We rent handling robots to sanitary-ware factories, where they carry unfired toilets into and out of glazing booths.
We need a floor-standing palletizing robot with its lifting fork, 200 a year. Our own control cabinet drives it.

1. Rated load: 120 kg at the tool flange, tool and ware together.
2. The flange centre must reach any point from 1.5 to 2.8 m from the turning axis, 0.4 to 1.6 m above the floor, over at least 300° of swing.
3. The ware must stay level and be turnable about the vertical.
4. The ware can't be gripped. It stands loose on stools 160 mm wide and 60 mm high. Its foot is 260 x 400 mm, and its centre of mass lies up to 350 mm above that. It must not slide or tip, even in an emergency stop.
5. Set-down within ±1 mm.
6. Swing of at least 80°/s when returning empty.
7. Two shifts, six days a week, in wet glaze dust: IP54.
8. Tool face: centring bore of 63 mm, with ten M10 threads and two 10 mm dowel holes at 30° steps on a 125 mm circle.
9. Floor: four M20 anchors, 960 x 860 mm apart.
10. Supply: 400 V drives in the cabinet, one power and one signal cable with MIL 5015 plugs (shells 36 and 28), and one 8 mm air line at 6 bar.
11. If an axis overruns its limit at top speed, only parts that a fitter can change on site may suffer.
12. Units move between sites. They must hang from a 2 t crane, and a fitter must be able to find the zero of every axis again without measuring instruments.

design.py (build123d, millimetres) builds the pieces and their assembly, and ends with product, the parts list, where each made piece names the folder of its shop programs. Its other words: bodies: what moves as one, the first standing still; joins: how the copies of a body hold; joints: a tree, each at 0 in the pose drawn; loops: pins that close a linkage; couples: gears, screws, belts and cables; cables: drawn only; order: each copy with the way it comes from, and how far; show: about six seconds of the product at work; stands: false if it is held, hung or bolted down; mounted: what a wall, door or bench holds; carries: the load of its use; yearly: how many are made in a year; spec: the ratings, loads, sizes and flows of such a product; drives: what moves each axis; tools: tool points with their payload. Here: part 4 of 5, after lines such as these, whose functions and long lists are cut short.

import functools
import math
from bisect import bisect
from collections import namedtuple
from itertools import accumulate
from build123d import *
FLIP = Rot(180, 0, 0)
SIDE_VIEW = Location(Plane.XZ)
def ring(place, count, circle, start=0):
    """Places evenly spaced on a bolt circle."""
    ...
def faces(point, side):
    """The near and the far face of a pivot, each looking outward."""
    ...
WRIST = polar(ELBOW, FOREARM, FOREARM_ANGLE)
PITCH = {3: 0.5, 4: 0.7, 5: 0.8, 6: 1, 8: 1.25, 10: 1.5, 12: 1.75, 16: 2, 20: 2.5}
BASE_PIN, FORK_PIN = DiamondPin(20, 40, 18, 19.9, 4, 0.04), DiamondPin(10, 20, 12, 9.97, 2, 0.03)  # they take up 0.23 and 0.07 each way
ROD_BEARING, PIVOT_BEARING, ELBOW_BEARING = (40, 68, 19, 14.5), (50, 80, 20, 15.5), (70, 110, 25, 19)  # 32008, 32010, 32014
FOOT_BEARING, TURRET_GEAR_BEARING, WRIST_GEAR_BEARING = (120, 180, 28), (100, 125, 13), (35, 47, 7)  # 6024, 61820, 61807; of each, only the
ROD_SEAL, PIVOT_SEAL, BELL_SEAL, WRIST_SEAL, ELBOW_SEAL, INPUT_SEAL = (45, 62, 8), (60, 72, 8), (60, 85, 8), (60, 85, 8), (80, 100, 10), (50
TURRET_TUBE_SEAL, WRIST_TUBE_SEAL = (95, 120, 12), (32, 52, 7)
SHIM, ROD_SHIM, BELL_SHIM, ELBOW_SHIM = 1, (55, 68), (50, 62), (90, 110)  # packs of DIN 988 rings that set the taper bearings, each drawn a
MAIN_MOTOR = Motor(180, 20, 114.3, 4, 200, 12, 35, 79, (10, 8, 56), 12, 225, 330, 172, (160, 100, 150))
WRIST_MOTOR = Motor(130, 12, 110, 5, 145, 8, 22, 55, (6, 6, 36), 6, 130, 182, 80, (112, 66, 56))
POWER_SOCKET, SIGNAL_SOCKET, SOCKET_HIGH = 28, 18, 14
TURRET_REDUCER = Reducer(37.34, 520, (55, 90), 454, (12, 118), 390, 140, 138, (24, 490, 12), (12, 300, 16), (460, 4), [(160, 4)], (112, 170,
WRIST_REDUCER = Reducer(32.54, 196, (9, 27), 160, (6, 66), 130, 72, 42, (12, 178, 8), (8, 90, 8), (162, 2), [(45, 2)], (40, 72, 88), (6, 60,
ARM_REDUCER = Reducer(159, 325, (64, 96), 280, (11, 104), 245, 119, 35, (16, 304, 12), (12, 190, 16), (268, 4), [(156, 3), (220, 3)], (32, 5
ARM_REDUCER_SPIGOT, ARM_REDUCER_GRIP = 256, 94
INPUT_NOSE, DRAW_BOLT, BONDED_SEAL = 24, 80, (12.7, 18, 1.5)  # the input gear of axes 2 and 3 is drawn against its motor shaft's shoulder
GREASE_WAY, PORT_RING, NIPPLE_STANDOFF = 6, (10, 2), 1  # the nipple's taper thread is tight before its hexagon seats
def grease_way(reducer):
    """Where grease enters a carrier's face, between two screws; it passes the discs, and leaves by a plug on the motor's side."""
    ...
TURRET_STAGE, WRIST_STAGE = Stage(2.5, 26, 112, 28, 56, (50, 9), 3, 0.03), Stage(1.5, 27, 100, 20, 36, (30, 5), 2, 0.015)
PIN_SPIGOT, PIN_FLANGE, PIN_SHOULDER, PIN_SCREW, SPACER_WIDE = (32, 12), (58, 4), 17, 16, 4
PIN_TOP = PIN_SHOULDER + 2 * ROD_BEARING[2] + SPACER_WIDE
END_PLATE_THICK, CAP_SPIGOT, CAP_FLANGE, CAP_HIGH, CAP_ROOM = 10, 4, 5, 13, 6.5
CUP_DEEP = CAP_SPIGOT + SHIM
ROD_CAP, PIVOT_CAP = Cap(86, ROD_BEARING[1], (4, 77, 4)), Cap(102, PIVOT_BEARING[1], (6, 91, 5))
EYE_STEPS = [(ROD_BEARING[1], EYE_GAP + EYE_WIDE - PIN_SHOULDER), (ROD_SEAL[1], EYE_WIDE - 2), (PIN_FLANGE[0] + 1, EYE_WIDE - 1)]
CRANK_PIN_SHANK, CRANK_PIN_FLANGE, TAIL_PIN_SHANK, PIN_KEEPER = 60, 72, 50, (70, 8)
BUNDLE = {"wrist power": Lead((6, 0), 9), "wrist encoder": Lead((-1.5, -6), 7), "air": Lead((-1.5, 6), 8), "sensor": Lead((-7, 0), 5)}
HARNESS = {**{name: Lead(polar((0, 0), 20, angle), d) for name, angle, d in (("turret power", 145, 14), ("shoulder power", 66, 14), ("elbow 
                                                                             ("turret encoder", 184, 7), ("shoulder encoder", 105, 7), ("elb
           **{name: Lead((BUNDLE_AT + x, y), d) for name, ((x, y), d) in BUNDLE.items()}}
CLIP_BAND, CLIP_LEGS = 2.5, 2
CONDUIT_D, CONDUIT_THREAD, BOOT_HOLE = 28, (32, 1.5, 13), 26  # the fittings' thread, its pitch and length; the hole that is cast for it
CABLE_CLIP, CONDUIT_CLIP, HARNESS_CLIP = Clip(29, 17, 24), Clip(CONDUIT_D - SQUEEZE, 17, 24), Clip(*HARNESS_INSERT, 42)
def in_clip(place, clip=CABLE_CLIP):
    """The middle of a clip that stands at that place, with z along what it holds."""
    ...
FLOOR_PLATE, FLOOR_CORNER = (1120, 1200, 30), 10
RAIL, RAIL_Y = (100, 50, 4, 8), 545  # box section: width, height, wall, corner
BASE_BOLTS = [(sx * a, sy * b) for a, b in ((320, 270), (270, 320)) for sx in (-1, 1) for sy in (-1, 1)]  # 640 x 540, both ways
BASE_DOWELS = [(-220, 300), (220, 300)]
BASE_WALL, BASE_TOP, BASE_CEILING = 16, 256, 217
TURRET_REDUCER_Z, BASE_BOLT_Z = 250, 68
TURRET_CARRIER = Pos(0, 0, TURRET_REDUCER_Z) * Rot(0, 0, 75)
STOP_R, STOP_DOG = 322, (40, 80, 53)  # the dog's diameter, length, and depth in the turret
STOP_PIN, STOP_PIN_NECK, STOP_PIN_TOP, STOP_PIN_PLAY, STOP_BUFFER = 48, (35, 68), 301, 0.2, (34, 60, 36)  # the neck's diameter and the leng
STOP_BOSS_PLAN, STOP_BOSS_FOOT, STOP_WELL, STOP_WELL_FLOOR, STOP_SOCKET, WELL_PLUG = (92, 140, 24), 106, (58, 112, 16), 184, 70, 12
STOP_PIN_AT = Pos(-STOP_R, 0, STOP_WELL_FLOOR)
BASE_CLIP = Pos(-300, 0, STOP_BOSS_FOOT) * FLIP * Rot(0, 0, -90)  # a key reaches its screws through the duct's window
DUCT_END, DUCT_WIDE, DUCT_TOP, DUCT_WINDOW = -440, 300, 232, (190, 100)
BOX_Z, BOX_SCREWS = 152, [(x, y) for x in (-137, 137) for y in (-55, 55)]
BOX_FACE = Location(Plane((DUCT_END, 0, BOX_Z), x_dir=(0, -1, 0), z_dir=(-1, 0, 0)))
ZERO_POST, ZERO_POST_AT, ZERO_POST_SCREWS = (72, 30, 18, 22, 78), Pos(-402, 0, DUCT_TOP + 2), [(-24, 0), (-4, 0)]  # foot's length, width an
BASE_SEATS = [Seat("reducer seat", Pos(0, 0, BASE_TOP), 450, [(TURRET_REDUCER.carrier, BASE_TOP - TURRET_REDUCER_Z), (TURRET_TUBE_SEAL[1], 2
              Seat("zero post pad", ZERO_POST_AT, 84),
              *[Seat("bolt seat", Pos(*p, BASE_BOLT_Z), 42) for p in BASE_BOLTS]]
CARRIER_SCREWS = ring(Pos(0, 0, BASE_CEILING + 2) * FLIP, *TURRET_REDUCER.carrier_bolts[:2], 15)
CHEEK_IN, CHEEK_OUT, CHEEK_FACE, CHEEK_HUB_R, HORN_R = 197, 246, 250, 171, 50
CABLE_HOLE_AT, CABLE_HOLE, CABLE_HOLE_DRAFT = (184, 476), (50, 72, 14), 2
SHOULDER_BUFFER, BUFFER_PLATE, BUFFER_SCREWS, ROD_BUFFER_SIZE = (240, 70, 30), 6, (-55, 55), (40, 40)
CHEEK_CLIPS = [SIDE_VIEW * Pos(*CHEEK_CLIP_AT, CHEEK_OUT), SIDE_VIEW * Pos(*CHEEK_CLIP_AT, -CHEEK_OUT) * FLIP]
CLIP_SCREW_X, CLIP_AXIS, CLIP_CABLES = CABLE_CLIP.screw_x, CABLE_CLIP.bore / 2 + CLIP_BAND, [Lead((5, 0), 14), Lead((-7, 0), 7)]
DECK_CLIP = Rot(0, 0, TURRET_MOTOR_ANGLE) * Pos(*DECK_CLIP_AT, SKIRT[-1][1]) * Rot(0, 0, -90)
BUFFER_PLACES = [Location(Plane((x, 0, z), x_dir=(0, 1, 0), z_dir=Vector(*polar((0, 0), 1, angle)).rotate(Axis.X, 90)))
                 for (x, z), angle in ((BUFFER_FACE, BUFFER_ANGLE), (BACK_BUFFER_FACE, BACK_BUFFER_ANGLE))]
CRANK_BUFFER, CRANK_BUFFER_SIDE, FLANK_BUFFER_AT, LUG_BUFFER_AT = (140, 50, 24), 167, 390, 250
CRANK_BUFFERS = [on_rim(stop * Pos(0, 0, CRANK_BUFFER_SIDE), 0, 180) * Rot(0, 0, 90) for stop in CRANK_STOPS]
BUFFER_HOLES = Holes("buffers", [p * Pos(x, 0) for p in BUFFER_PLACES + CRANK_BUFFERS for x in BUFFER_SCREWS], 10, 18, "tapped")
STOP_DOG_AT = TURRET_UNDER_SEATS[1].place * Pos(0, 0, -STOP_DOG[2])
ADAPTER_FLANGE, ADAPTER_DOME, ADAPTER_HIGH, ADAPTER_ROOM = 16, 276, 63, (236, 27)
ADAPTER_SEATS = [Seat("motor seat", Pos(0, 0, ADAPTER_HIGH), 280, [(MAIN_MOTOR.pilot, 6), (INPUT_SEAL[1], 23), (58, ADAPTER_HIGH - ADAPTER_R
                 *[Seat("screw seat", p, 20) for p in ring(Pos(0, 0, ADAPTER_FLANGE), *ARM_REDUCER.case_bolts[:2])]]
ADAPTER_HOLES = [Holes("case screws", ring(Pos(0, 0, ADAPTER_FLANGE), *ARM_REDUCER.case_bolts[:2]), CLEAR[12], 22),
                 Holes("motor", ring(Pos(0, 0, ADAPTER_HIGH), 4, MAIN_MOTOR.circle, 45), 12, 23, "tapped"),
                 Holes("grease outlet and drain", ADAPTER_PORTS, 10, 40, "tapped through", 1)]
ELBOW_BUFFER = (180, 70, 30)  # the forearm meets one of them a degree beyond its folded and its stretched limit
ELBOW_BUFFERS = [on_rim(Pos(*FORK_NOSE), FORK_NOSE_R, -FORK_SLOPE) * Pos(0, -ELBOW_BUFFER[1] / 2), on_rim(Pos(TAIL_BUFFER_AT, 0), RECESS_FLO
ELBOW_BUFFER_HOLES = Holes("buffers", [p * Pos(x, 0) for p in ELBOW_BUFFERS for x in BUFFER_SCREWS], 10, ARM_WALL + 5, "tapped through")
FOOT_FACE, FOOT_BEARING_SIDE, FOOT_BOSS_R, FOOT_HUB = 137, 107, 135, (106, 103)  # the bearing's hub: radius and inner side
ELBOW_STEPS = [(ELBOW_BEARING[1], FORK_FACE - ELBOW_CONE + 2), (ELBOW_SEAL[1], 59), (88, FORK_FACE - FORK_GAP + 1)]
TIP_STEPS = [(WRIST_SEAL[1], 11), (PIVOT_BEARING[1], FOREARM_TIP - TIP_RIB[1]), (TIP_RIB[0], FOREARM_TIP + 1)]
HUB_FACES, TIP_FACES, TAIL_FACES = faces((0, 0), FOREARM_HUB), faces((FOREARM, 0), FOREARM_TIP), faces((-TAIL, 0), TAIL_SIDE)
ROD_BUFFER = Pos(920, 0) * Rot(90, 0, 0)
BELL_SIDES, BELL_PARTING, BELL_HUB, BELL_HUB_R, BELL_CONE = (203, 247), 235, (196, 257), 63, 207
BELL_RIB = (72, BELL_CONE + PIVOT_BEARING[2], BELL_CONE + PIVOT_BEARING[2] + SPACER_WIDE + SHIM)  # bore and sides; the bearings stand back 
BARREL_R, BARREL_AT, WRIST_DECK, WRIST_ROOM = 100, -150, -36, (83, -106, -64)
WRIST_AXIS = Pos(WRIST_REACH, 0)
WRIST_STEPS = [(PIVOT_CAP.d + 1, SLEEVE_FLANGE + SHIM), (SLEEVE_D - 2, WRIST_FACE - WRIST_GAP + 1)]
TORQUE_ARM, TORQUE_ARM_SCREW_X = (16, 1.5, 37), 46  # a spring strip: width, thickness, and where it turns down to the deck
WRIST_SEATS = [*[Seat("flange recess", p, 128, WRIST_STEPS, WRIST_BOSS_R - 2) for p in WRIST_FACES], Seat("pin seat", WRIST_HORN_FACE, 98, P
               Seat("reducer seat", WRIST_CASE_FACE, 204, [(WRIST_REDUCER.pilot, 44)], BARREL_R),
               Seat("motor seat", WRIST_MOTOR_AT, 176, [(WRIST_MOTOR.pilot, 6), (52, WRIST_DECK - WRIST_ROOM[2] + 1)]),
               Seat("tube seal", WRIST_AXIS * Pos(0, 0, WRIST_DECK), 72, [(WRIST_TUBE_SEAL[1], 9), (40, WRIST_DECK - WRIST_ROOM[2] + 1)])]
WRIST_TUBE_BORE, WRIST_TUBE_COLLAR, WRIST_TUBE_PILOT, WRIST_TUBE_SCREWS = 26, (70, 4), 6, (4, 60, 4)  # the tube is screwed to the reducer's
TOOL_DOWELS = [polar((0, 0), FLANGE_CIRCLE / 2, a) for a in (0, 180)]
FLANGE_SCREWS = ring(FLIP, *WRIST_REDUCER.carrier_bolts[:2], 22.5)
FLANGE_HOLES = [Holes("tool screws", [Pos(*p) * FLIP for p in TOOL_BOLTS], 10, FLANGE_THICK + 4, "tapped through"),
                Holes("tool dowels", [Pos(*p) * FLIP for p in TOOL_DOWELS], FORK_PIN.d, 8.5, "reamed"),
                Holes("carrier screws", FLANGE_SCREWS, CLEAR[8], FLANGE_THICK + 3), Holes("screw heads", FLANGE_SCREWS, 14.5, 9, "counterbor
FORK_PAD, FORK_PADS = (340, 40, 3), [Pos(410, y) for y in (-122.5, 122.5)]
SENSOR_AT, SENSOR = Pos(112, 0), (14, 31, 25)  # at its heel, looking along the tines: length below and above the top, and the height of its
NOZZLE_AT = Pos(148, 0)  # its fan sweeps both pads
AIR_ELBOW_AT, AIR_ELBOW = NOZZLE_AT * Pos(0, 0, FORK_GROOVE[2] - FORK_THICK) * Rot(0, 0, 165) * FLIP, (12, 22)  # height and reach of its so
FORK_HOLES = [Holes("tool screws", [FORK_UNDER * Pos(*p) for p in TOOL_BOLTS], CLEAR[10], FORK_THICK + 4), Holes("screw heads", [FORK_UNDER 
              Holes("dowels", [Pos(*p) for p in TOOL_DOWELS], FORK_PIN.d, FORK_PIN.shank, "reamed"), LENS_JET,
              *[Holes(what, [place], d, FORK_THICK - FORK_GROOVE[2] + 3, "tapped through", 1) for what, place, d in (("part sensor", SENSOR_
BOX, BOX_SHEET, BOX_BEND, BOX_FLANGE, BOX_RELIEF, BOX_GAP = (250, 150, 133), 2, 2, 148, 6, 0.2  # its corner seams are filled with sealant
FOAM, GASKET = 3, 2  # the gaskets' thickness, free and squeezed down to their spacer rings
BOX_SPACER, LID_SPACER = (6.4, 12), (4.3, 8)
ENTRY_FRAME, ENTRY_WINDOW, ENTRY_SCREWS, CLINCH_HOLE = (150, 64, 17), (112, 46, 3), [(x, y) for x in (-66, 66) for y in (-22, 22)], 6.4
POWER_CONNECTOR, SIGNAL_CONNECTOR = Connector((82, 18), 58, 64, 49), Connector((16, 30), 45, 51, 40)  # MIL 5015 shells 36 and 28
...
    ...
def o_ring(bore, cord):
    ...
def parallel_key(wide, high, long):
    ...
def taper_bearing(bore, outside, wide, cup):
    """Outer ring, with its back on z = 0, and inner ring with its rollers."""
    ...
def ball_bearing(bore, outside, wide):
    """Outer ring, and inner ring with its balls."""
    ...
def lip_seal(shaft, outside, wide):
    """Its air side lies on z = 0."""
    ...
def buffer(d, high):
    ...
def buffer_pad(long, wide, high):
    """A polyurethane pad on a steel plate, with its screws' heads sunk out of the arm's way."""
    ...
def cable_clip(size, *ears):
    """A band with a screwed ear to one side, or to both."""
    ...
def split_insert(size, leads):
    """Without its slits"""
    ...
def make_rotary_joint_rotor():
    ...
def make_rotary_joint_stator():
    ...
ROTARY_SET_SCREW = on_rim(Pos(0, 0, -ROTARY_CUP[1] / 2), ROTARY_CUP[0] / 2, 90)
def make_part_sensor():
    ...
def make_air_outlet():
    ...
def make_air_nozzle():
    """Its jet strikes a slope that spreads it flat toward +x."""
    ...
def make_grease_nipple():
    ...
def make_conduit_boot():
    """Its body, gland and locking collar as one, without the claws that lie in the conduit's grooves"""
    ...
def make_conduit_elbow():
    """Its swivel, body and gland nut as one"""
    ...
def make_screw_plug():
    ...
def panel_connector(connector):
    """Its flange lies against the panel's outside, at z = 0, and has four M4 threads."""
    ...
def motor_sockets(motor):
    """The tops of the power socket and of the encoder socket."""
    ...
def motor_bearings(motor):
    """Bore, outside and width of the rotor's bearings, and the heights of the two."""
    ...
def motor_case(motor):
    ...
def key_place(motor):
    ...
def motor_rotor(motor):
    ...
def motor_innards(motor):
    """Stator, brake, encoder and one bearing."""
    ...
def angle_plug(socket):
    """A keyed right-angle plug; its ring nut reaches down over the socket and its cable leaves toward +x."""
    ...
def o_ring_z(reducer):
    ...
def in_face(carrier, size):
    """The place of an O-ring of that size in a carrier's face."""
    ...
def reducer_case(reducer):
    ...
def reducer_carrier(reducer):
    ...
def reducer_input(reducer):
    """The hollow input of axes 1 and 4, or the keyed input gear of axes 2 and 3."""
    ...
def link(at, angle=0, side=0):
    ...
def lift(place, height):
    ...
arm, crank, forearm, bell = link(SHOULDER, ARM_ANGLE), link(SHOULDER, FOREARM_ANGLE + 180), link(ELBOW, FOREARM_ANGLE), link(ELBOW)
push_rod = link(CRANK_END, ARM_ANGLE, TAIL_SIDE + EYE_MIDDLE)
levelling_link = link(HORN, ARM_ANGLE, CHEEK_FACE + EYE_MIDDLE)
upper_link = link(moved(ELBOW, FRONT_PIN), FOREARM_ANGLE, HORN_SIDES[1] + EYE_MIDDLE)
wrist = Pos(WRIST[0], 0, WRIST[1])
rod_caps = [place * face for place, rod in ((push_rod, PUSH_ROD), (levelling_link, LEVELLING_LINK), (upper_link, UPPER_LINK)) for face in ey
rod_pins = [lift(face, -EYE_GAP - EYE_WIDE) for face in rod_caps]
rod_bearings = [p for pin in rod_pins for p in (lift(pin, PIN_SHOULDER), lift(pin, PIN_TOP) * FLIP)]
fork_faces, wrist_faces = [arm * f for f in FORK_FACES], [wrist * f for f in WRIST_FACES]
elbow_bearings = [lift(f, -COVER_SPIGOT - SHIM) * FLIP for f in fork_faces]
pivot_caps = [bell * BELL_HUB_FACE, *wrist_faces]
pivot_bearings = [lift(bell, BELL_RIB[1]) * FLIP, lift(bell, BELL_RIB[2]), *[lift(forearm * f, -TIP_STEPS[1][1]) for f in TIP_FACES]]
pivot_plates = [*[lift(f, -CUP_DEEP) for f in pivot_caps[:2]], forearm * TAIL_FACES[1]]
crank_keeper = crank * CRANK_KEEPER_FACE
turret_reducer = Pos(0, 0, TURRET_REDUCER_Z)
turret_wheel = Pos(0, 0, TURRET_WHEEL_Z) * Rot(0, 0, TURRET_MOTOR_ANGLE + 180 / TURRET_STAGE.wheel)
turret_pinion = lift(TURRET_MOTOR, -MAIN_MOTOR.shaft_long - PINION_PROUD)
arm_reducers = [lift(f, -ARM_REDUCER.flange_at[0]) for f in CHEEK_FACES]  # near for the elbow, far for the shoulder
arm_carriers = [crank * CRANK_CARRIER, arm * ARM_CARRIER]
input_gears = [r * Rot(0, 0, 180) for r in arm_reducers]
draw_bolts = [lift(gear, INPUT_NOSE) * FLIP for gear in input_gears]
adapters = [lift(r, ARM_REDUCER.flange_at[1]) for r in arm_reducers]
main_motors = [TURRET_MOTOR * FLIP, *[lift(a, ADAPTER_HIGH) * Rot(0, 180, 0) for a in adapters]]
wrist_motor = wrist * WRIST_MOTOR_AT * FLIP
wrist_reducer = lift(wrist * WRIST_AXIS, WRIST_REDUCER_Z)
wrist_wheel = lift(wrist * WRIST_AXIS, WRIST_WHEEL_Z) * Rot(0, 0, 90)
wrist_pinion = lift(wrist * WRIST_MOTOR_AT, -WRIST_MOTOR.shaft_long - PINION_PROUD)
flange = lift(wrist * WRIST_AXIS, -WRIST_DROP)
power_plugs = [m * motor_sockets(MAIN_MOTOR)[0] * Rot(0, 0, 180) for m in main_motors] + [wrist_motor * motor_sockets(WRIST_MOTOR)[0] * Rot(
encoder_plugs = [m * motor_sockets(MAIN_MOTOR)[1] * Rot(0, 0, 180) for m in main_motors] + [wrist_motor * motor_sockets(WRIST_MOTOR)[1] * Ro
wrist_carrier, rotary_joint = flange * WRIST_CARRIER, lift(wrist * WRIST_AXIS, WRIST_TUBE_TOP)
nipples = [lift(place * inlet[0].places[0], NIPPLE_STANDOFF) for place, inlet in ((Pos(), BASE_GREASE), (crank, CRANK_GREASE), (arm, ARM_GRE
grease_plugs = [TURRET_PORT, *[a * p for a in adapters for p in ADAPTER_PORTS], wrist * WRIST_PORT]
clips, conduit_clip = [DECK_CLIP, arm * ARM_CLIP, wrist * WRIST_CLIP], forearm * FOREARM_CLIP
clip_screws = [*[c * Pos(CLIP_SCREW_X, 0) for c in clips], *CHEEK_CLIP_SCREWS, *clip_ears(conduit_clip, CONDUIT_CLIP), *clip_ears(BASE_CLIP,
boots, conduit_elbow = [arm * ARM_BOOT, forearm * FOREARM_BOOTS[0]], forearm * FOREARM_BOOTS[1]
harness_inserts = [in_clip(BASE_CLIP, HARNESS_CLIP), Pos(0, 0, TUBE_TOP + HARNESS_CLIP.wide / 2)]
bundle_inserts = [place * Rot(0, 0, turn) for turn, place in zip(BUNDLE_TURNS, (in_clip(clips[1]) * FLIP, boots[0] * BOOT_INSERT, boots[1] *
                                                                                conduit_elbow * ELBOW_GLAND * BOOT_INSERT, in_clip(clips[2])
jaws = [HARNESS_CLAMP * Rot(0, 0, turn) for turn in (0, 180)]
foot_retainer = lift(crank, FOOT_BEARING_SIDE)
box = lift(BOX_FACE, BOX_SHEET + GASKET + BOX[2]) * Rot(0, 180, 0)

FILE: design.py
gland_plate = lift(box, BOX[2] + GASKET)
entry_frame = lift(gland_plate, -ENTRY_FRAME[2])
box_screws = [BOX_FACE * Pos(*p, BOX_SHEET + GASKET + BOX_SHEET) for p in BOX_SCREWS]
lid = box * Pos(*BOARD_AT, -GASKET - BOX_SHEET)
board = lift(lid, STANDOFF[1])


def sleeve_screws(wheel, stage, reducer):
    count, circle, thread = reducer.sleeve_bolts
    return ring(lift(wheel, stage.width - thread - 1), count, circle)


if __name__ == "__main__":
    rod_cup, rod_cone = taper_bearing(*ROD_BEARING)
    pivot_cup, pivot_cone = taper_bearing(*PIVOT_BEARING)
    elbow_cup, elbow_cone = taper_bearing(*ELBOW_BEARING)
    foot_outer, foot_inner = ball_bearing(*FOOT_BEARING)
    turret_gear_outer, turret_gear_inner = ball_bearing(*TURRET_GEAR_BEARING)
    wrist_gear_outer, wrist_gear_inner = ball_bearing(*WRIST_GEAR_BEARING)
    main_stator, main_brake, main_encoder, main_bearing = motor_innards(MAIN_MOTOR)
    wrist_stator, wrist_brake, wrist_encoder, wrist_bearing = motor_innards(WRIST_MOTOR)
    turret_gear_bearing = lift(turret_wheel, TURRET_STAGE.width - TURRET_GEAR_BEARING[2])
    wrist_gear_bearing = lift(wrist_wheel, WRIST_STAGE.width - WRIST_GEAR_BEARING[2])

    def each(places, piece):
        return [place * piece for place in places]

    assembly = Compound(children=[
        Pos() * make_floor_plate(),  # Floor plate-1
        *each([Pos(0, y, FLOOR_PLATE[2] + RAIL[1] / 2) for y in (-RAIL_Y, RAIL_Y)], make_floor_rail()),  # Floor rail
        Pos(0, 0, FLOOR_PLATE[2]) * make_base_liner(),  # Base liner-1
        Pos() * make_base(),  # Base-1
        STOP_PIN_AT * make_stop_pin(),  # Stop pin-1
        lift(STOP_PIN_AT, STOP_PIN_HIGH - STOP_BUFFER[2]) * lathed(sleeve(*STOP_BUFFER)),  # Stop buffer-1
        Pos(-STOP_R, 0, DUCT_TOP - WELL_PLUG) * make_well_plug(),  # Well plug-1
        Pos(*BASE_DOWELS[0], FLOOR_PLATE[2] - BASE_PIN.shank) * dowel(BASE_PIN.d, BASE_PIN.length),  # Base dowel-1
        Pos(*BASE_DOWELS[1], FLOOR_PLATE[2] - BASE_PIN.shank) * diamond_pin(BASE_PIN),  # Base diamond pin-1
        *each([Pos(*p, BASE_BOLT_Z) for p in BASE_BOLTS], plain_ring(21, 37, 0, 3)),  # Base washer
        *each([Pos(*p, BASE_BOLT_Z + 3) for p in BASE_BOLTS], hexagon_part(30, 0, 12.5, [(10, -65), (10, 0)])),  # Base bolt
        ZERO_POST_AT * make_zero_post(),  # Zero post-1
        *each([ZERO_POST_AT * p for p in ZERO_POST_HOLES.places], cap_screw(8, 30)),  # Zero post screw
        gland_plate * make_gland_plate(),  # Gland plate-1
        *each([gland_plate * Pos(*p, BOX_SHEET) for p in ENTRY_SCREWS], make_clinch_nut()),  # Entry frame nut
        entry_frame * make_entry_frame(),  # Entry frame-1
        *each([entry_frame * Pos(*p) * FLIP for p in ENTRY_SCREWS], cap_screw(5, 25)),  # Entry frame screw
        lift(gland_plate, -FOAM) * make_box_gasket(),  # Box gasket-1
        *each([gland_plate * Pos(*p, -GASKET) for p in BOX_SCREWS], plain_ring(*BOX_SPACER, 0, GASKET)),  # Box spacer
        box * make_connector_box(),  # Connector box-1
        *each([*box_screws, box * Pos(*EARTH_STUD, BOX_SHEET)], plain_ring(6.4, 11, 0, 0.7)),  # Earth toothed washer
        *each([lift(p, 0.7) for p in box_screws], cap_screw(6, 16)),  # Box screw
        box * Pos(*POWER_CONNECTOR.at) * panel_connector(POWER_CONNECTOR),  # Power connector-1
        box * Pos(*SIGNAL_CONNECTOR.at) * panel_connector(SIGNAL_CONNECTOR),  # Signal connector-1
        *each([box * Pos(*p, BOX_SHEET) for c in (POWER_CONNECTOR, SIGNAL_CONNECTOR) for p in connector_screws(c)], cap_screw(4, 6)),  # Connector screw
        box * Pos(*AIR_INLET) * hexagon_part(19, -5, 0, [(7, -16), (7, -3), (8, -3), (8, 18)], 8),  # Air inlet-1
        box * Pos(*AIR_INLET, BOX_SHEET) * hexagon_part(21, 0, 5, None, 16),  # Air inlet nut-1
        box * Pos(*EARTH_STUD) * FLIP * cap_screw(6, 16),  # Earth screw-1
        box * Pos(*EARTH_STUD, BOX_SHEET + 0.7) * hexagon_part(10, 0, 5.2, None, 6),  # Earth nut-1
        *each([box * Pos(*p, BOX_SHEET) * FLIP for p in PANEL_STUDS], turned([(0, 0), (LID_STUD / 2, 0), (LID_STUD / 2, 11.5), (LID_STUD / 2 - 0.5, 12), (0, 12)])),  # Lid stud
        box * Pos(*BOARD_AT, -FOAM) * make_lid_gasket(),  # Lid gasket-1
        *each([box * Pos(*p, -GASKET) for p in PANEL_STUDS], plain_ring(*LID_SPACER, 0, GASKET)),  # Lid spacer
        lid * make_board_lid(),  # Board lid-1
        *each([lid * Pos(*p) * FLIP for p in LID_STUDS], hexagon_part(7, 0, 3.2, [(3.3, 1), (3.3, 5)], LID_STUD)),  # Lid nut
        *each([lid * Pos(*p) for p in BOARD_HOLES], blind_standoff(*STANDOFF)),  # Board standoff
        board * make_encoder_board(),  # Encoder board-1
        *each([board * Pos(*p, BOARD[2]) for p in BOARD_HOLES], cap_screw(3, 5)),  # Board screw

        turret_reducer * Rot(0, 0, 7.5) * reducer_case(TURRET_REDUCER),  # Turret reducer case-1
        TURRET_CARRIER * reducer_carrier(TURRET_REDUCER),  # Turret reducer carrier-1
        lift(turret_wheel, TURRET_REDUCER_Z - TURRET_WHEEL_Z) * reducer_input(TURRET_REDUCER),  # Turret reducer input-1
        lift(turret_reducer, o_ring_z(TURRET_REDUCER)) * o_ring(*TURRET_REDUCER.o_ring),  # Turret O-ring-1
        in_face(TURRET_CARRIER, *TURRET_REDUCER.face_rings) * o_ring(*TURRET_REDUCER.face_rings[0]),  # Turret carrier O-ring-1
        *each([in_face(c * grease_way(r), PORT_RING) for c, r in ((TURRET_CARRIER, TURRET_REDUCER), (wrist_carrier, WRIST_REDUCER))], o_ring(*PORT_RING)),  # Grease way O-ring
        *each(CARRIER_SCREWS, cap_screw(16, 60)),  # Turret carrier screw
        *each(ring(lift(turret_reducer, TURRET_REDUCER.flange_at[0]) * FLIP, *TURRET_REDUCER.case_bolts[:2], 7.5), cap_screw(12, 55)),  # Turret case screw
        turret_wheel * make_turret_centre_gear(),  # Turret centre gear-1
        *each(sleeve_screws(turret_wheel, TURRET_STAGE, TURRET_REDUCER), cap_screw(8, 30)),  # Turret gear screw
        turret_gear_bearing * turret_gear_outer,  # Turret gear bearing outer ring-1
        turret_gear_bearing * turret_gear_inner,  # Turret gear bearing inner ring-1
        Pos(0, 0, BASE_TOP - BASE_SEATS[0].steps[1][1]) * lip_seal(*TURRET_TUBE_SEAL),  # Turret tube seal-1
        Pos() * make_turret_cable_tube(),  # Turret cable tube-1
        Pos(0, 0, LINER_SEAT) * make_tube_liner(),  # Tube liner-1
        *each(jaws, make_harness_jaw()),  # Harness jaw
        *each([jaw * JAW_HOLES[1].places[0] for jaw in jaws], cap_screw(6, 25)),  # Jaw screw
        *each([lift(p, HARNESS_CLIP.wide) for p in TURRET_TUBE.holes[0].places], cap_screw(6, 40)),  # Turret tube screw
        Pos() * make_turret(),  # Turret-1
        *each([SIDE_VIEW * p for p in faces(CABLE_HOLE_AT, CHEEK_OUT)], make_cheek_grommet()),  # Cheek grommet
        turret_pinion * make_turret_pinion(),  # Turret pinion-1
        turret_pinion * FLIP * make_turret_pinion_washer(),  # Turret pinion washer-1
        lift(turret_pinion * FLIP, TURRET_STAGE.washer[1]) * sunk_screw(12, 35),  # Turret pinion screw-1
        STOP_DOG_AT * make_stop_dog(),  # Stop dog-1
        *each(BUFFER_PLACES, buffer_pad(*SHOULDER_BUFFER)),  # Shoulder buffer
        *each(CRANK_BUFFERS, buffer_pad(*CRANK_BUFFER)),  # Crank buffer
        *each([arm * p for p in ELBOW_BUFFERS], buffer_pad(*ELBOW_BUFFER)),  # Elbow buffer
        *each([lift(p, BUFFER_PLATE) for p in [*BUFFER_HOLES.places, *[arm * h for h in ELBOW_BUFFER_HOLES.places]]], cap_screw(10, 20)),  # Buffer screw
        push_rod * ROD_BUFFER * buffer(*ROD_BUFFER_SIZE),  # Rod buffer-1

        *each(main_motors, motor_case(MAIN_MOTOR)),  # Main motor case
        *each(main_motors, main_stator),  # Main motor stator
        *each(main_motors, motor_rotor(MAIN_MOTOR)),  # Main motor rotor
        *each(main_motors, main_brake),  # Main motor brake
        *each(main_motors, main_encoder),  # Main motor encoder
        *each([lift(m, z) for m in main_motors for z in motor_bearings(MAIN_MOTOR)[1]], main_bearing),  # Main motor bearing
        *each([m * key_place(MAIN_MOTOR) for m in main_motors], parallel_key(*MAIN_MOTOR.key)),  # Main motor key
        *each([p for m in main_motors for p in ring(lift(m, -MAIN_MOTOR.plate) * FLIP, 4, MAIN_MOTOR.circle, 45)], cap_screw(12, 40)),  # Main motor screw
        *each(power_plugs, angle_plug(POWER_SOCKET)),  # Power plug
        *each(encoder_plugs, angle_plug(SIGNAL_SOCKET)),  # Encoder plug
        *each(nipples, make_grease_nipple()),  # Grease nipple
        *each(grease_plugs, make_screw_plug()),  # Grease plug

        *each(arm_reducers, reducer_case(ARM_REDUCER)),  # Arm reducer case
        *each(arm_carriers, reducer_carrier(ARM_REDUCER)),  # Arm reducer carrier
        *each(arm_carriers, end_cap(ARM_REDUCER.bore, 7)),  # Carrier end cap
        *each([in_face(c, ARM_REDUCER.face_rings[0]) for c in arm_carriers], o_ring(*ARM_REDUCER.face_rings[0])),  # Inner carrier O-ring
        *each([in_face(c, ARM_REDUCER.face_rings[1]) for c in arm_carriers], o_ring(*ARM_REDUCER.face_rings[1])),  # Outer carrier O-ring
        *each(input_gears, reducer_input(ARM_REDUCER)),  # Arm reducer input gear
        *each(draw_bolts, plain_ring(*BONDED_SEAL[:2], 0, BONDED_SEAL[2])),  # Draw bolt seal
        *each([lift(p, BONDED_SEAL[2]) for p in draw_bolts], cap_screw(MAIN_MOTOR.end_thread, DRAW_BOLT)),  # Draw bolt
        *each([lift(r, o_ring_z(ARM_REDUCER)) for r in arm_reducers], o_ring(*ARM_REDUCER.o_ring)),  # Arm O-ring
        *each([p for c in arm_carriers for p in ring(lift(c, ARM_REDUCER_GRIP), *ARM_REDUCER.carrier_bolts[:2])], cap_screw(16, 120)),  # Arm carrier screw
        *each(adapters, make_motor_adapter()),  # Motor adapter
        *each([lift(a, ADAPTER_HIGH - ADAPTER_SEATS[0].steps[1][1] + INPUT_SEAL[2]) * FLIP for a in adapters], lip_seal(*INPUT_SEAL)),  # Input seal
        *each([a * p for a in adapters for p in ADAPTER_HOLES[0].places], cap_screw(12, 70)),  # Arm case screw
        arm * make_lower_arm(),  # Lower arm-1
        crank * make_drive_crank(),  # Drive crank-1
        lift(arm, FOOT_BEARING_SIDE) * foot_outer,  # Foot bearing outer ring-1
        lift(arm, FOOT_BEARING_SIDE) * foot_inner,  # Foot bearing inner ring-1
        foot_retainer * make_foot_bearing_retainer(),  # Foot bearing retainer-1
        *each([foot_retainer * p for p in RETAINER_RING.holes[0].places], cap_screw(6, 20)),  # Retainer screw

        forearm * make_forearm(),  # Forearm-1
        bell * make_elbow_shaft(),  # Elbow shaft-1
        *each([forearm * f for f in HUB_FACES], make_elbow_spacer()),  # Elbow spacer
        *each([lift(f, -ELBOW_STEPS[1][1]) for f in fork_faces], lip_seal(*ELBOW_SEAL)),  # Elbow seal
        *each(elbow_bearings, elbow_cup),  # Elbow bearing outer ring
        *each(elbow_bearings, elbow_cone),  # Elbow bearing inner ring
        *each([lift(p, -SHIM) for p in elbow_bearings], shim(*ELBOW_SHIM)),  # Elbow shim
        bell * make_elbow_sleeve(),  # Elbow sleeve-1
        fork_faces[0] * make_open_elbow_cover(),  # Open elbow cover-1
        fork_faces[1] * make_closed_elbow_cover(),  # Closed elbow cover-1

        *each([lift(f * p, -COVER_HOLES[1].depth) for f in fork_faces for p in COVER_HOLES[1].places], cap_screw(6, 20)),  # Elbow cover screw
        bell * make_elbow_crank(),  # Elbow crank-1
        lift(bell, BELL_HUB[0] + 1) * lip_seal(*BELL_SEAL),  # Crank seal-1
        lift(fork_faces[0], 5) * FLIP * lip_seal(*PIVOT_SEAL),  # Pivot seal-1
        *each(pivot_bearings, pivot_cup),  # Pivot bearing outer ring
        *each(pivot_bearings, pivot_cone),  # Pivot bearing inner ring
        lift(bell, BELL_RIB[1]) * make_pivot_spacer(),  # Pivot spacer-1
        lift(bell, BELL_RIB[1] + SPACER_WIDE) * shim(*BELL_SHIM),  # Crank shim-1
        *each(pivot_plates, make_pivot_end_plate()),  # Pivot end plate
        *each([lift(p, END_PLATE_THICK) for p in pivot_plates], sunk_screw(12, 35)),  # Pivot end screw
        *each(pivot_caps, make_pivot_cap()),  # Pivot cap
        *each([pivot_caps[0] * p for p in cap(PIVOT_CAP).holes[0].places], cap_screw(5, 16)),  # Pivot cap screw

        push_rod * make_push_rod(),  # Push rod-1
        levelling_link * make_levelling_link(),  # Levelling link-1
        upper_link * make_upper_link(),  # Upper link-1
        rod_pins[0] * make_crank_pin(),  # Crank pin-1
        crank_keeper * make_crank_pin_keeper(),  # Crank pin keeper-1
        lift(crank_keeper, PIN_KEEPER[1]) * sunk_screw(12, 35),  # Keeper screw-1
        rod_pins[1] * make_tail_pin(),  # Tail pin-1
        *each(rod_pins[2:], make_rod_pin()),  # Rod pin
        *each([lift(f, -EYE_STEPS[1][1]) for f in rod_caps], lip_seal(*ROD_SEAL)),  # Rod seal
        *each(rod_bearings, rod_cup),  # Rod bearing outer ring
        *each(rod_bearings, rod_cone),  # Rod bearing inner ring
        *each([lift(p, PIN_SHOULDER + ROD_BEARING[2]) for p in rod_pins], make_rod_spacer()),  # Rod spacer
        *each([lift(p, PIN_TOP) for p in rod_pins], make_rod_end_plate()),  # Rod end plate
        *each([lift(p, PIN_TOP + END_PLATE_THICK) for p in rod_pins[:2]], sunk_screw(PIN_SCREW, 40)),  # Rod end screw
        *each([lift(p, PIN_TOP + END_PLATE_THICK) for p in rod_pins[2:]], sunk_screw(PIN_SCREW, 110)),  # Rod pin screw
        *each([lift(f, -CUP_DEEP) for f in rod_caps], shim(*ROD_SHIM)),  # Rod shim
        *each(rod_caps, make_rod_cap()),  # Rod cap
        *each([f * p for f in rod_caps for p in cap(ROD_CAP).holes[0].places], cap_screw(4, 16)),  # Rod cap screw

        wrist * make_wrist_housing(),  # Wrist housing-1
        link(WRIST) * make_wrist_shaft(),  # Wrist shaft-1
        link(WRIST) * make_wrist_spacer(),  # Wrist spacer-1
        *each([lift(forearm * f, WRIST_SEAL[2] - TIP_STEPS[0][1]) * FLIP for f in TIP_FACES], lip_seal(*WRIST_SEAL)),  # Wrist seal
        *each([lift(f, -WRIST_STEPS[0][1]) for f in wrist_faces], make_wrist_shim()),  # Wrist shim
        *each(wrist_faces, make_wrist_sleeve()),  # Wrist sleeve
        *each([f * p for f in wrist_faces for p in cap(PIVOT_CAP).holes[0].places], cap_screw(5, 30)),  # Wrist sleeve screw
        wrist_reducer * Rot(0, 0, 15) * reducer_case(WRIST_REDUCER),  # Wrist reducer case-1
        wrist_carrier * reducer_carrier(WRIST_REDUCER),  # Wrist reducer carrier-1
        wrist_reducer * Rot(0, 0, 90) * reducer_input(WRIST_REDUCER),  # Wrist reducer input-1
        lift(wrist_reducer, o_ring_z(WRIST_REDUCER)) * o_ring(*WRIST_REDUCER.o_ring),  # Wrist O-ring-1
        in_face(wrist_carrier, *WRIST_REDUCER.face_rings) * o_ring(*WRIST_REDUCER.face_rings[0]),  # Wrist carrier O-ring-1
        *each(ring(lift(wrist_reducer, WRIST_REDUCER.flange_at[0]) * FLIP, *WRIST_REDUCER.case_bolts[:2], 15), cap_screw(8, 35)),  # Wrist case screw
        wrist_wheel * make_wrist_centre_gear(),  # Wrist centre gear-1
        *each(sleeve_screws(wrist_wheel, WRIST_STAGE, WRIST_REDUCER), cap_screw(5, 20)),  # Wrist gear screw
        wrist_gear_bearing * wrist_gear_outer,  # Wrist gear bearing outer ring-1
        wrist_gear_bearing * wrist_gear_inner,  # Wrist gear bearing inner ring-1
        lift(wrist * WRIST_SEATS[-1].place, WRIST_TUBE_SEAL[2] - WRIST_SEATS[-1].steps[0][1]) * FLIP * lip_seal(*WRIST_TUBE_SEAL),  # Wrist tube seal-1
        wrist_carrier * make_wrist_cable_tube(),  # Wrist cable tube-1
        *each([wrist_carrier * p for p in WRIST_TUBE.holes[0].places], cap_screw(4, 12)),  # Wrist tube screw
        rotary_joint * make_rotary_joint_rotor(),  # Rotary joint rotor-1
        rotary_joint * make_rotary_joint_stator(),  # Rotary joint stator-1
        rotary_joint * ROTARY_SET_SCREW * set_screw(4, 6),  # Rotary joint set screw-1
        wrist * WRIST_AXIS * Pos(TORQUE_ARM_SCREW_X, 0, WRIST_DECK - 4 + TORQUE_ARM[1]) * cap_screw(5, 10),  # Torque arm screw-1
        wrist_motor * motor_case(WRIST_MOTOR),  # Wrist motor case-1
        wrist_motor * wrist_stator,  # Wrist motor stator-1
        wrist_motor * motor_rotor(WRIST_MOTOR),  # Wrist motor rotor-1
        wrist_motor * wrist_brake,  # Wrist motor brake-1
        wrist_motor * wrist_encoder,  # Wrist motor encoder-1
        *each([lift(wrist_motor, z) for z in motor_bearings(WRIST_MOTOR)[1]], wrist_bearing),  # Wrist motor bearing
        wrist_motor * key_place(WRIST_MOTOR) * parallel_key(*WRIST_MOTOR.key),  # Wrist motor key-1
        *each(ring(lift(wrist_motor, -WRIST_MOTOR.plate) * FLIP, 4, WRIST_MOTOR.circle, 45), cap_screw(8, 25)),  # Wrist motor screw
        wrist_pinion * make_wrist_pinion(),  # Wrist pinion-1
        wrist_pinion * FLIP * make_wrist_pinion_washer(),  # Wrist pinion washer-1
        lift(wrist_pinion * FLIP, WRIST_STAGE.washer[1]) * sunk_screw(6, 16),  # Wrist pinion screw-1
        flange * make_tool_flange(),  # Tool flange-1
        *each([lift(flange * p, -FLANGE_HOLES[3].depth) for p in FLANGE_SCREWS], cap_screw(8, 30)),  # Flange screw
        flange * make_fork(),  # Fork-1
        *each([flange * p for p in FORK_PADS], make_fork_pad()),  # Fork pad
        flange * Pos(*TOOL_DOWELS[0], -FORK_PIN.shank) * dowel(FORK_PIN.d, FORK_PIN.length),  # Fork dowel-1
        flange * Pos(*TOOL_DOWELS[1], -FORK_PIN.shank) * diamond_pin(FORK_PIN),  # Fork diamond pin-1
        *each([lift(flange * p, -FORK_HOLES[1].depth) for p in FORK_HOLES[1].places], cap_screw(10, 45)),  # Fork screw
        flange * SENSOR_AT * make_part_sensor(),  # Part sensor-1
        flange * AIR_ELBOW_AT * make_air_outlet(),  # Air outlet-1
        flange * NOZZLE_AT * make_air_nozzle(),  # Air nozzle-1

        BASE_CLIP * cable_clip(HARNESS_CLIP, -1, 1),  # Base clip-1
        *each(CHEEK_CLIPS, cable_clip(CABLE_CLIP, -1, 1)),  # Cheek clip
        *each(clips, cable_clip(CABLE_CLIP, 1)),  # Cable clip
        conduit_clip * cable_clip(CONDUIT_CLIP, -1, 1),  # Conduit clip-1
        *each(harness_inserts, split_insert(HARNESS_CLIP, HARNESS.values())),  # Harness insert
        *each([in_clip(p) for p in (*CHEEK_CLIPS, DECK_CLIP)], split_insert(CABLE_CLIP, CLIP_CABLES)),  # Clip insert
        *each(bundle_inserts, split_insert(CABLE_CLIP, BUNDLE.values())),  # Bundle insert
        *each([lift(p, CLIP_LEGS) for p in clip_screws], cap_screw(6, 12)),  # Clip screw
        *each(boots, make_conduit_boot()),  # Conduit boot
        conduit_elbow * make_conduit_elbow(),  # Conduit elbow-1
    ])


# ---- The product

def copies(name, *numbers):
    return [f"{name}-{n}" for n in numbers or (1,)]


def batch(name, size, *which):
    """The copies of the first batch of that size, or of the batches named, counted from 1."""
    return [f"{name}-{(k - 1) * size + n + 1}" for k in which or (1,) for n in range(size)]


def ones(*names):
    return [f"{name}-1" for name in names]


def point(place, x=0, y=0, z=0):
    return [round(v, 3) for v in (place * Pos(x, y, z)).position]


def way(place, x=0, y=0, z=1):
    return [round(b - a, 3) for a, b in zip(place.position, (place * Pos(x, y, z)).position)]


def made(name, material, finish):
    return {name: {"folder": name.lower().replace(" ", "_"), "material": material, "finish": finish}}


def bought(name, what, material=None, finish=None, grams=None, threads=None):
    entry = {"bought": what, "material": material, "finish": finish, "grams": grams, "threads": threads}
    return {name: {key: value for key, value in entry.items() if value}}


def thread(d, depth, place=Pos(), male=False, pitch=None):
    return {"male": male, "d": d, "pitch": pitch or PITCH[d], "from": point(place), "to": point(place, z=-depth)}


def bolt_threads(place, bolts):
    return [thread(bolts[2], 2.5 * bolts[2], p) for p in ring(place, *bolts[:2])]


def bearing(name, what, outer, inner):
    return {**bought(f"{name} outer ring", what, "bearing steel 100Cr6", "ground steel", outer), **bought(f"{name} inner ring", what, "bearing steel 100Cr6", "ground steel", inner)}


def seal(name, size, grams):
    return bought(name, "rotary shaft seal {} x {} x {}, type A, nbr".format(*size), "rubber NBR", "black rubber", grams)


def shims(name, size, grams):
    return bought(name, "shim ring {} x {} x {}, steel, DIN 988".format(*size, SHIM), "steel DC01", "bright steel", grams)


def servo(name, what, motor, grams):
    sockets = [thread(d, 10, p, True, 1.5) for p, d in zip(motor_sockets(motor), (POWER_SOCKET, SIGNAL_SOCKET))]
    shaft_end = [thread(motor.end_thread, 2.5 * motor.end_thread, Pos(0, 0, motor.shaft_long))]
    parts = (("case", "aluminium A380", "#1c1c1e paint", sockets), ("stator", "electrical steel M270-35A", "copper", None), ("rotor", "steel C45", "bright steel", shaft_end),
             ("brake", "steel C45", "zinc steel", None), ("encoder", "PBT-GF30", "dark green plastic", None), ("bearing", "bearing steel 100Cr6", "ground steel", None))
    return {k: v for (part, material, finish, threads), g in zip(parts, grams) for k, v in bought(f"{name} {part}", what, material, finish, g, threads).items()}


ORANGE, DUSTY, GREY, DARK = "#ff9a14 paint", "#d9d1d0 paint", "#b4b6b8 paint", "#55565c paint"
IRON, ALLOY, SHAFT_STEEL, GEAR_STEEL = "ductile iron", "aluminium A356", "alloy steel 42CrMo4", "case-hardening steel 16MnCr5"
MAIN_SERVO = "AC servo motor, flange 180, 400 V 5.5 kW 35 N m 16.5 A at 1500 rpm, 3000 rpm at most, with shaft seal, 24 V spring brake of 72 N m, multi-turn absolute encoder and thermistor"
WRIST_SERVO = "AC servo motor, flange 130, 400 V 1.5 kW 4.8 N m 4 A, 5000 rpm at most, with shaft seal, 24 V spring brake of 8 N m, multi-turn absolute encoder and thermistor"
TURRET_UNIT = "hollow cycloidal reducer, 520 across, 37.34 to 1, 4900 N m, with its main bearings"
ARM_UNIT = "cycloidal reducer, 325 across, 159 to 1, 4900 N m, with its main bearings and input gear"
WRIST_UNIT = "hollow cycloidal reducer, 196 across, 32.54 to 1, 420 N m, with its main bearings"
ROTARY_UNIT = "rotary joint with slip ring, one air way of 8 mm at 10 bar and four rings of 24 V 2 A, IP54, with its torque arm"
DIAMOND_PIN = "diamond locating pin {} s6 x {}, hardened and ground, shank {} long, head {} with two lands of {}"
FITTING_THREADS = [thread(CONDUIT_THREAD[0], CONDUIT_THREAD[2], male=True, pitch=CONDUIT_THREAD[1])]
# Screws go in with thread locker, which also seals those that pass a grease room; motor flanges, caps, covers and the turret tube's flange take liquid gasket. Neither is drawn
SCREWS = {"Base bolt": "ISO4017 M20x65", "Base washer": "ISO7089 M20", "Base dowel": "ISO2338 20x40", "Zero post screw": "ISO4762 M8x30", "Box screw": "ISO4762 M6x16",
          "Connector screw": "ISO4762 M4x6", "Earth screw": "ISO4762 M6x16", "Earth nut": "ISO4032 M6", "Lid stud": "STUD M4x12", "Lid nut": "ISO10511 M4", "Board screw": "ISO4762 M3x5",
          "Turret carrier screw": "ISO4762 M16x60", "Turret case screw": "ISO4762 M12x55", "Turret gear screw": "ISO4762 M8x30", "Turret tube screw": "ISO4762 M6x40",
          "Turret pinion screw": "ISO10642 M12x35", "Main motor screw": "ISO4762 M12x40", "Arm carrier screw": "ISO4762 M16x120", "Arm case screw": "ISO4762 M12x70",
          "Elbow cover screw": "ISO4762 M6x20", "Pivot end screw": "ISO10642 M12x35", "Pivot cap screw": "ISO4762 M5x16", "Wrist sleeve screw": "ISO4762 M5x30",
          "Rod cap screw": "ISO4762 M4x16", "Wrist case screw": "ISO4762 M8x35", "Wrist gear screw": "ISO4762 M5x20", "Wrist motor screw": "ISO4762 M8x25",
          "Wrist pinion screw": "ISO10642 M6x16", "Flange screw": "ISO4762 M8x30", "Fork dowel": "ISO2338 10x20", "Fork screw": "ISO4762 M10x45", "Clip screw": "ISO4762 M6x12",
          "Entry frame nut": "CLINCH M5", "Entry frame screw": "ISO4762 M5x25", "Jaw screw": "ISO4762 M6x25", "Buffer screw": "ISO4762 M10x20", "Draw bolt": f"ISO4762 M12x{DRAW_BOLT}",
          "Keeper screw": "ISO10642 M12x35", "Rotary joint set screw": "ISO4026 M4x6", "Torque arm screw": "ISO4762 M5x10", "Retainer screw": "ISO4762 M6x20", "Wrist tube screw": "ISO4762 M4x12",
          **{f"{name} O-ring": "ORING {}x{}".format(*r.o_ring) for name, r in (("Turret", TURRET_REDUCER), ("Arm", ARM_REDUCER), ("Wrist", WRIST_REDUCER))},
          **{f"{name} O-ring": "ORING {}x{}".format(*size) for name, size in zip(("Turret carrier", "Wrist carrier", "Inner carrier", "Outer carrier", "Grease way"),
                                                                                 (*TURRET_REDUCER.face_rings, *WRIST_REDUCER.face_rings, *ARM_REDUCER.face_rings, PORT_RING))}}

pieces = {
    **made("Floor plate", "mild steel S235", "#a8a4a0 paint"), **made("Floor rail", "mild steel S235", GREY), **made("Base", IRON, DUSTY), **made("Zero post", "mild steel S235", DUSTY),
    **made("Connector box", "steel DC01", "#bcc2c4 paint"), **made("Board lid", "steel DC01", "#bcc2c4 paint"), **made("Gland plate", "steel DC01", "zinc steel"),
    **made("Box gasket", "foam", "black rubber"), **made("Lid gasket", "foam", "black rubber"), **made("Encoder board", "FR4", "green"),  # the foam is closed-cell EPDM
    **made("Turret", IRON, ORANGE), **made("Motor adapter", IRON, ORANGE), **made("Lower arm", IRON, ORANGE), **made("Drive crank", IRON, ORANGE), **made("Push rod", IRON, ORANGE),
    **made("Forearm", ALLOY, ORANGE), **made("Levelling link", ALLOY, ORANGE), **made("Upper link", ALLOY, ORANGE), **made("Elbow crank", ALLOY, ORANGE), **made("Wrist housing", ALLOY, ORANGE),
    **made("Turret centre gear", GEAR_STEEL, "bright steel"), **made("Turret pinion", GEAR_STEEL, "bright steel"), **made("Turret pinion washer", "steel C45", "blackened steel"),
    **made("Wrist centre gear", GEAR_STEEL, "bright steel"), **made("Wrist pinion", GEAR_STEEL, "bright steel"), **made("Wrist pinion washer", "steel C45", "blackened steel"),
    **made("Turret cable tube", "steel C45", "blackened steel"), **made("Wrist cable tube", "steel C45", "blackened steel"), **made("Tube liner", "acetal (POM)", "white plastic"),
    **made("Harness jaw", "mild steel S235", "zinc steel"), **made("Base liner", "PP", "white plastic"), **made("Cheek grommet", "rubber NBR", "#c9c6c2 rubber"),
    **made("Stop pin", "structural steel S355", "zinc steel"), **made("Well plug", "foam", "#c9c6c2 rubber"), **made("Foot bearing retainer", "steel C45", "blackened steel"),
    **made("Crank pin", SHAFT_STEEL, "bright steel"), **made("Crank pin keeper", "steel C45", "blackened steel"), **made("Tail pin", SHAFT_STEEL, "bright steel"), **made("Stop dog", SHAFT_STEEL, "blackened steel"),
    **made("Elbow shaft", SHAFT_STEEL, "bright steel"), **made("Elbow spacer", "steel C45", "blackened steel"), **made("Elbow sleeve", "steel C45", "blackened steel"),
    **made("Open elbow cover", "steel C45", ORANGE), **made("Closed elbow cover", "steel C45", DARK),
    **made("Wrist shaft", SHAFT_STEEL, "bright steel"), **made("Wrist spacer", "steel C45", "bright steel"),
    **made("Wrist sleeve", "steel C45", "blackened steel"), **made("Wrist shim", "stainless steel 304", "bright steel"),
    **made("Pivot spacer", "steel C45", "bright steel"), **made("Pivot end plate", "steel C45", "blackened steel"), **made("Pivot cap", "steel C45", DARK),
    **made("Rod pin", SHAFT_STEEL, "bright steel"), **made("Rod spacer", "steel C45", "bright steel"), **made("Rod end plate", "steel C45", "blackened steel"), **made("Rod cap", "steel C45", DARK),
    **made("Tool flange", SHAFT_STEEL, "zinc steel"), **made("Fork", "aluminium 6061-T6", "#b9a9ab paint"), **made("Fork pad", "rubber NR", "#7a4a52 rubber"),
    **{name: {"bought": what} for name, what in SCREWS.items()},
    **bought("Base diamond pin", DIAMOND_PIN.format(*BASE_PIN), "bearing steel 100Cr6", "ground steel", 76),
    **bought("Fork diamond pin", DIAMOND_PIN.format(*FORK_PIN), "bearing steel 100Cr6", "ground steel", 10),
    **servo("Main motor", MAIN_SERVO, MAIN_MOTOR, (6500, 11500, 8200, 3600, 300, 250)),
    **servo("Wrist motor", WRIST_SERVO, WRIST_MOTOR, (1900, 2500, 1700, 1100, 150, 80)),
    **bought("Main motor key", "parallel key DIN6885 A 10 x 8 x 56, steel C45", "steel C45", "bright steel", 34),
    **bought("Wrist motor key", "parallel key DIN6885 A 6 x 6 x 36, steel C45", "steel C45", "bright steel", 10),
    **bought("Turret reducer case", TURRET_UNIT, SHAFT_STEEL, DUSTY, 52000),
    **bought("Turret reducer carrier", TURRET_UNIT, IRON, "bright steel", 95000, bolt_threads(FLIP, TURRET_REDUCER.carrier_bolts)),
    **bought("Turret reducer input", TURRET_UNIT, GEAR_STEEL, "ground steel", 7000, bolt_threads(Pos(0, 0, TURRET_REDUCER.sleeve[2]), TURRET_REDUCER.sleeve_bolts)),
    **bought("Arm reducer case", ARM_UNIT, SHAFT_STEEL, ORANGE, 18000), **bought("Arm reducer carrier", ARM_UNIT, IRON, "bright steel", 37500),
    **bought("Arm reducer input gear", ARM_UNIT, GEAR_STEEL, "ground steel", 1200),
    **bought("Wrist reducer case", WRIST_UNIT, SHAFT_STEEL, "#e8b9a0 paint", 4800),
    **bought("Wrist reducer carrier", WRIST_UNIT, IRON, "bright steel", 5600, bolt_threads(FLIP, WRIST_REDUCER.carrier_bolts) + bolt_threads(FLIP, WRIST_TUBE_SCREWS)),
    **bought("Wrist reducer input", WRIST_UNIT, GEAR_STEEL, "ground steel", 1000, bolt_threads(Pos(0, 0, WRIST_REDUCER.sleeve[2]), WRIST_REDUCER.sleeve_bolts)),
    **bearing("Rod bearing", "taper roller bearing 32008, 40 x 68 x 19", 89, 181), **bearing("Pivot bearing", "taper roller bearing 32010, 50 x 80 x 20", 125, 245),
    **bearing("Elbow bearing", "taper roller bearing 32014, 70 x 110 x 25", 280, 560), **bearing("Foot bearing", "deep groove ball bearing 6024-2RS C4, 120 x 180 x 28", 950, 1200),
    **bearing("Turret gear bearing", "deep groove ball bearing 61820, 100 x 125 x 13", 142, 165), **bearing("Wrist gear bearing", "deep groove ball bearing 61807, 35 x 47 x 7", 14, 16),
    **seal("Rod seal", ROD_SEAL, 25), **seal("Pivot seal", PIVOT_SEAL, 22), **seal("Elbow seal", ELBOW_SEAL, 55), **seal("Input seal", INPUT_SEAL, 35),
    **seal("Crank seal", BELL_SEAL, 45), **seal("Turret tube seal", TURRET_TUBE_SEAL, 90), **seal("Wrist tube seal", WRIST_TUBE_SEAL, 19), **seal("Wrist seal", WRIST_SEAL, 45),
    **bought("Carrier end cap", "sealing end cap 35 x 7, nbr on steel", "rubber NBR", "black rubber", 10),
    **shims("Rod shim", ROD_SHIM, 10), **shims("Crank shim", BELL_SHIM, 8), **shims("Elbow shim", ELBOW_SHIM, 24),
    **bought("Rod pin screw", "countersunk socket screw M16 x 110, ISO 10642, class 10.9", "bolt steel 23MnB4", "blackened steel", 180, [thread(PIN_SCREW, 44, Pos(0, 0, -66), True)]),
    **bought("Rod end screw", "countersunk socket screw M16 x 40, ISO 10642, class 10.9", "bolt steel 23MnB4", "blackened steel", 70, [thread(PIN_SCREW, 31, Pos(0, 0, -9), True)]),
    **bought("Draw bolt seal", "bonded seal M12, 12.7 x 18 x 1.5, steel ring with nbr lip", "steel DC01", "zinc steel", 1.3),
    **bought("Entry frame", "split cable entry frame 150 x 64 with ten slit grommets for cables of 5 to 14, strain relief, IP54", "PA6-GF30", "black plastic", 170),
    **bought("Rotary joint rotor", ROTARY_UNIT, "stainless steel 303", "bright steel", 260, [thread(4, 6, ROTARY_SET_SCREW)]), **bought("Rotary joint stator", ROTARY_UNIT, "aluminium 6061-T6", DARK, 240),
    **bought("Box spacer", "steel spacer ring 6.4 x 12 x 2", "steel DC01", "zinc steel", 1.3), **bought("Lid spacer", "steel spacer ring 4.3 x 8 x 2", "steel DC01", "zinc steel", 0.6),
    **bought("Board standoff", "blind self-clinching standoff M3 x 10", "free-cutting steel 11SMnPb30", "zinc steel", 0.8, [thread(3, STANDOFF[2], Pos(0, 0, STANDOFF[1]))]),
    **bought("Shoulder buffer", "polyurethane buffer pad 240 x 70 x 30, 90 Shore A, on a steel plate of 6", "polyurethane on steel", "#d9b9a0 rubber", 1220),
    **bought("Crank buffer", "polyurethane buffer pad 140 x 50 x 24, 90 Shore A, on a steel plate of 6", "polyurethane on steel", "#d9b9a0 rubber", 450),
    **bought("Elbow buffer", "polyurethane buffer pad 180 x 70 x 30, 90 Shore A, on a steel plate of 6", "polyurethane on steel", "#d9b9a0 rubber", 900),
    **bought("Stop buffer", "polyurethane buffer tube 60 x 34 x 36, 90 Shore A", "TPU", "#d9d1d0 rubber", 80),
    **bought("Rod buffer", "polyurethane stop buffer 40 x 40, stud M8 x 23", "polyurethane on steel", "black rubber", 90, [thread(8, 23, male=True)]),
    **bought("Grease nipple", "grease nipple M10x1, DIN 71412 A, straight", "zinc steel", "zinc steel", 6.1, [thread(10, 5.5, male=True, pitch=1)]),
    **bought("Grease plug", "screw plug DIN908 M10x1, steel, hexagon socket 5", "mild steel S235", "zinc steel", 7, [thread(10, 8, male=True, pitch=1)]),
    **bought("Power plug", "keyed right-angle motor plug M28, 4 x 46 A and 4 x 7 A", "zinc", "nickel", 160, [thread(POWER_SOCKET, 9, pitch=1.5)]),
    **bought("Encoder plug", "keyed right-angle encoder plug M18, 8 poles", "zinc", "#e0e0e0 paint", 50, [thread(SIGNAL_SOCKET, 9, pitch=1.5)]),
    **bought("Power connector", "keyed panel connector MIL-5015 shell 36, insert 36-9, 500 V, 14 x 41 A, 14 x 22 A and 3 heavy contacts, with gasket", "aluminium A380", "#4b5040 paint", 190,
             [thread(4, 5, p) for p in ring(Pos(), 4, POWER_CONNECTOR.pitch * math.sqrt(2), 45)]),
    **bought("Signal connector", "keyed panel connector MIL-5015 shell 28, insert 28-12, 26 poles, with gasket", "aluminium A380", "#4b5040 paint", 110,
             [thread(4, 5, p) for p in ring(Pos(), 4, SIGNAL_CONNECTOR.pitch * math.sqrt(2), 45)]),
    **bought("Air inlet", "push-in bulkhead union M16x1, 8 mm tube, 10 bar", "brass C360", "nickel", 35, [thread(16, 18, Pos(0, 0, 18), True, 1)]),
    **bought("Earth toothed washer", "toothed lock washer for M6, 11 across", "spring steel", "zinc steel", 0.4),
    **bought("Air inlet nut", "panel nut M16x1, 21 across flats", "brass C360", "nickel", 7, [thread(16, 5, Pos(0, 0, 5), pitch=1)]),
    **bought("Air outlet", "push-in pneumatic banjo fitting M10x1, 8 mm tube, 10 bar", "brass C360", "nickel", 22, [thread(10, 7, male=True, pitch=1)]),
    **bought("Air nozzle", "deflected flat-jet air nozzle M10x1, 130 degrees, jet 2", "brass C360", "nickel", 12, [thread(10, 7, male=True, pitch=1)]),
    **bought("Part sensor", "side-looking light sensor M12x1 with background suppression, range 500, 24 V 0.5 W, antivalent NO and NC outputs, with its lock nut", "brass C360", "nickel", 30,
             [thread(12, SENSOR[0] - 2, male=True, pitch=1)]),
    **bought("Cable clip", "long-legged hose clip for 28, plastic-coated steel, for M6", "zinc steel", "#4c5868 paint", 20),
    **bought("Cheek clip", "two-eared hose clip for 28, plastic-coated steel, for M6", "zinc steel", "#4c5868 paint", 26),
    **bought("Conduit clip", "two-eared clip for corrugated conduit of 28, with a rib that lies in its groove, for M6", "zinc steel", "#4c5868 paint", 26),
    **bought("Base clip", "two-eared hose clip for 60, plastic-coated steel, for M6", "zinc steel", "#4c5868 paint", 90),
    **bought("Harness insert", "split rubber insert 60 x 20, punched for ten cables of 5 to 14", "rubber", "black rubber", 48),
    **bought("Bundle insert", "split rubber insert for a clip or gland of 28, cables 9, 8, 7 and 5", "rubber", "black rubber", 10),
    **bought("Clip insert", "split rubber insert for a clip of 28, cables 14 and 7", "rubber", "black rubber", 10),
    **bought("Conduit boot", "conduit fitting M32x1.5 with strain-relief gland and a locking collar for corrugated conduit of 28, IP66", "PA6", "black plastic", 70, FITTING_THREADS),
    **bought("Conduit elbow", "swivel elbow M32x1.5 with strain-relief cable gland, IP66", "PA6", "#9a9a98 plastic", 100, FITTING_THREADS),
}

CARRIER_PARTS = ("Arm reducer carrier", "Carrier end cap", "Inner carrier O-ring", "Outer carrier O-ring")
ROD_HOSTS = ["drive crank", "forearm", "turret", "elbow crank", "elbow crank", "wrist"]
ROD_EYES = ["push rod", "push rod", "levelling link", "levelling link", "upper link", "upper link"]
ROD_PINS = [("Crank pin-1", "Rod end screw-1"), ("Tail pin-1", "Rod end screw-2"), *zip(batch("Rod pin", 4), batch("Rod pin screw", 4))]
ROD_NAMES = ["Push rod-1", "Push rod-1", "Levelling link-1", "Levelling link-1", "Upper link-1", "Upper link-1"]


def motor_unit(name, n):
    return [f"{name} {part}-{n}" for part in ("case", "stator", "brake", "encoder")] + batch(f"{name} bearing", 2, n)


bodies = {
    "base": ones("Floor plate", "Base"),
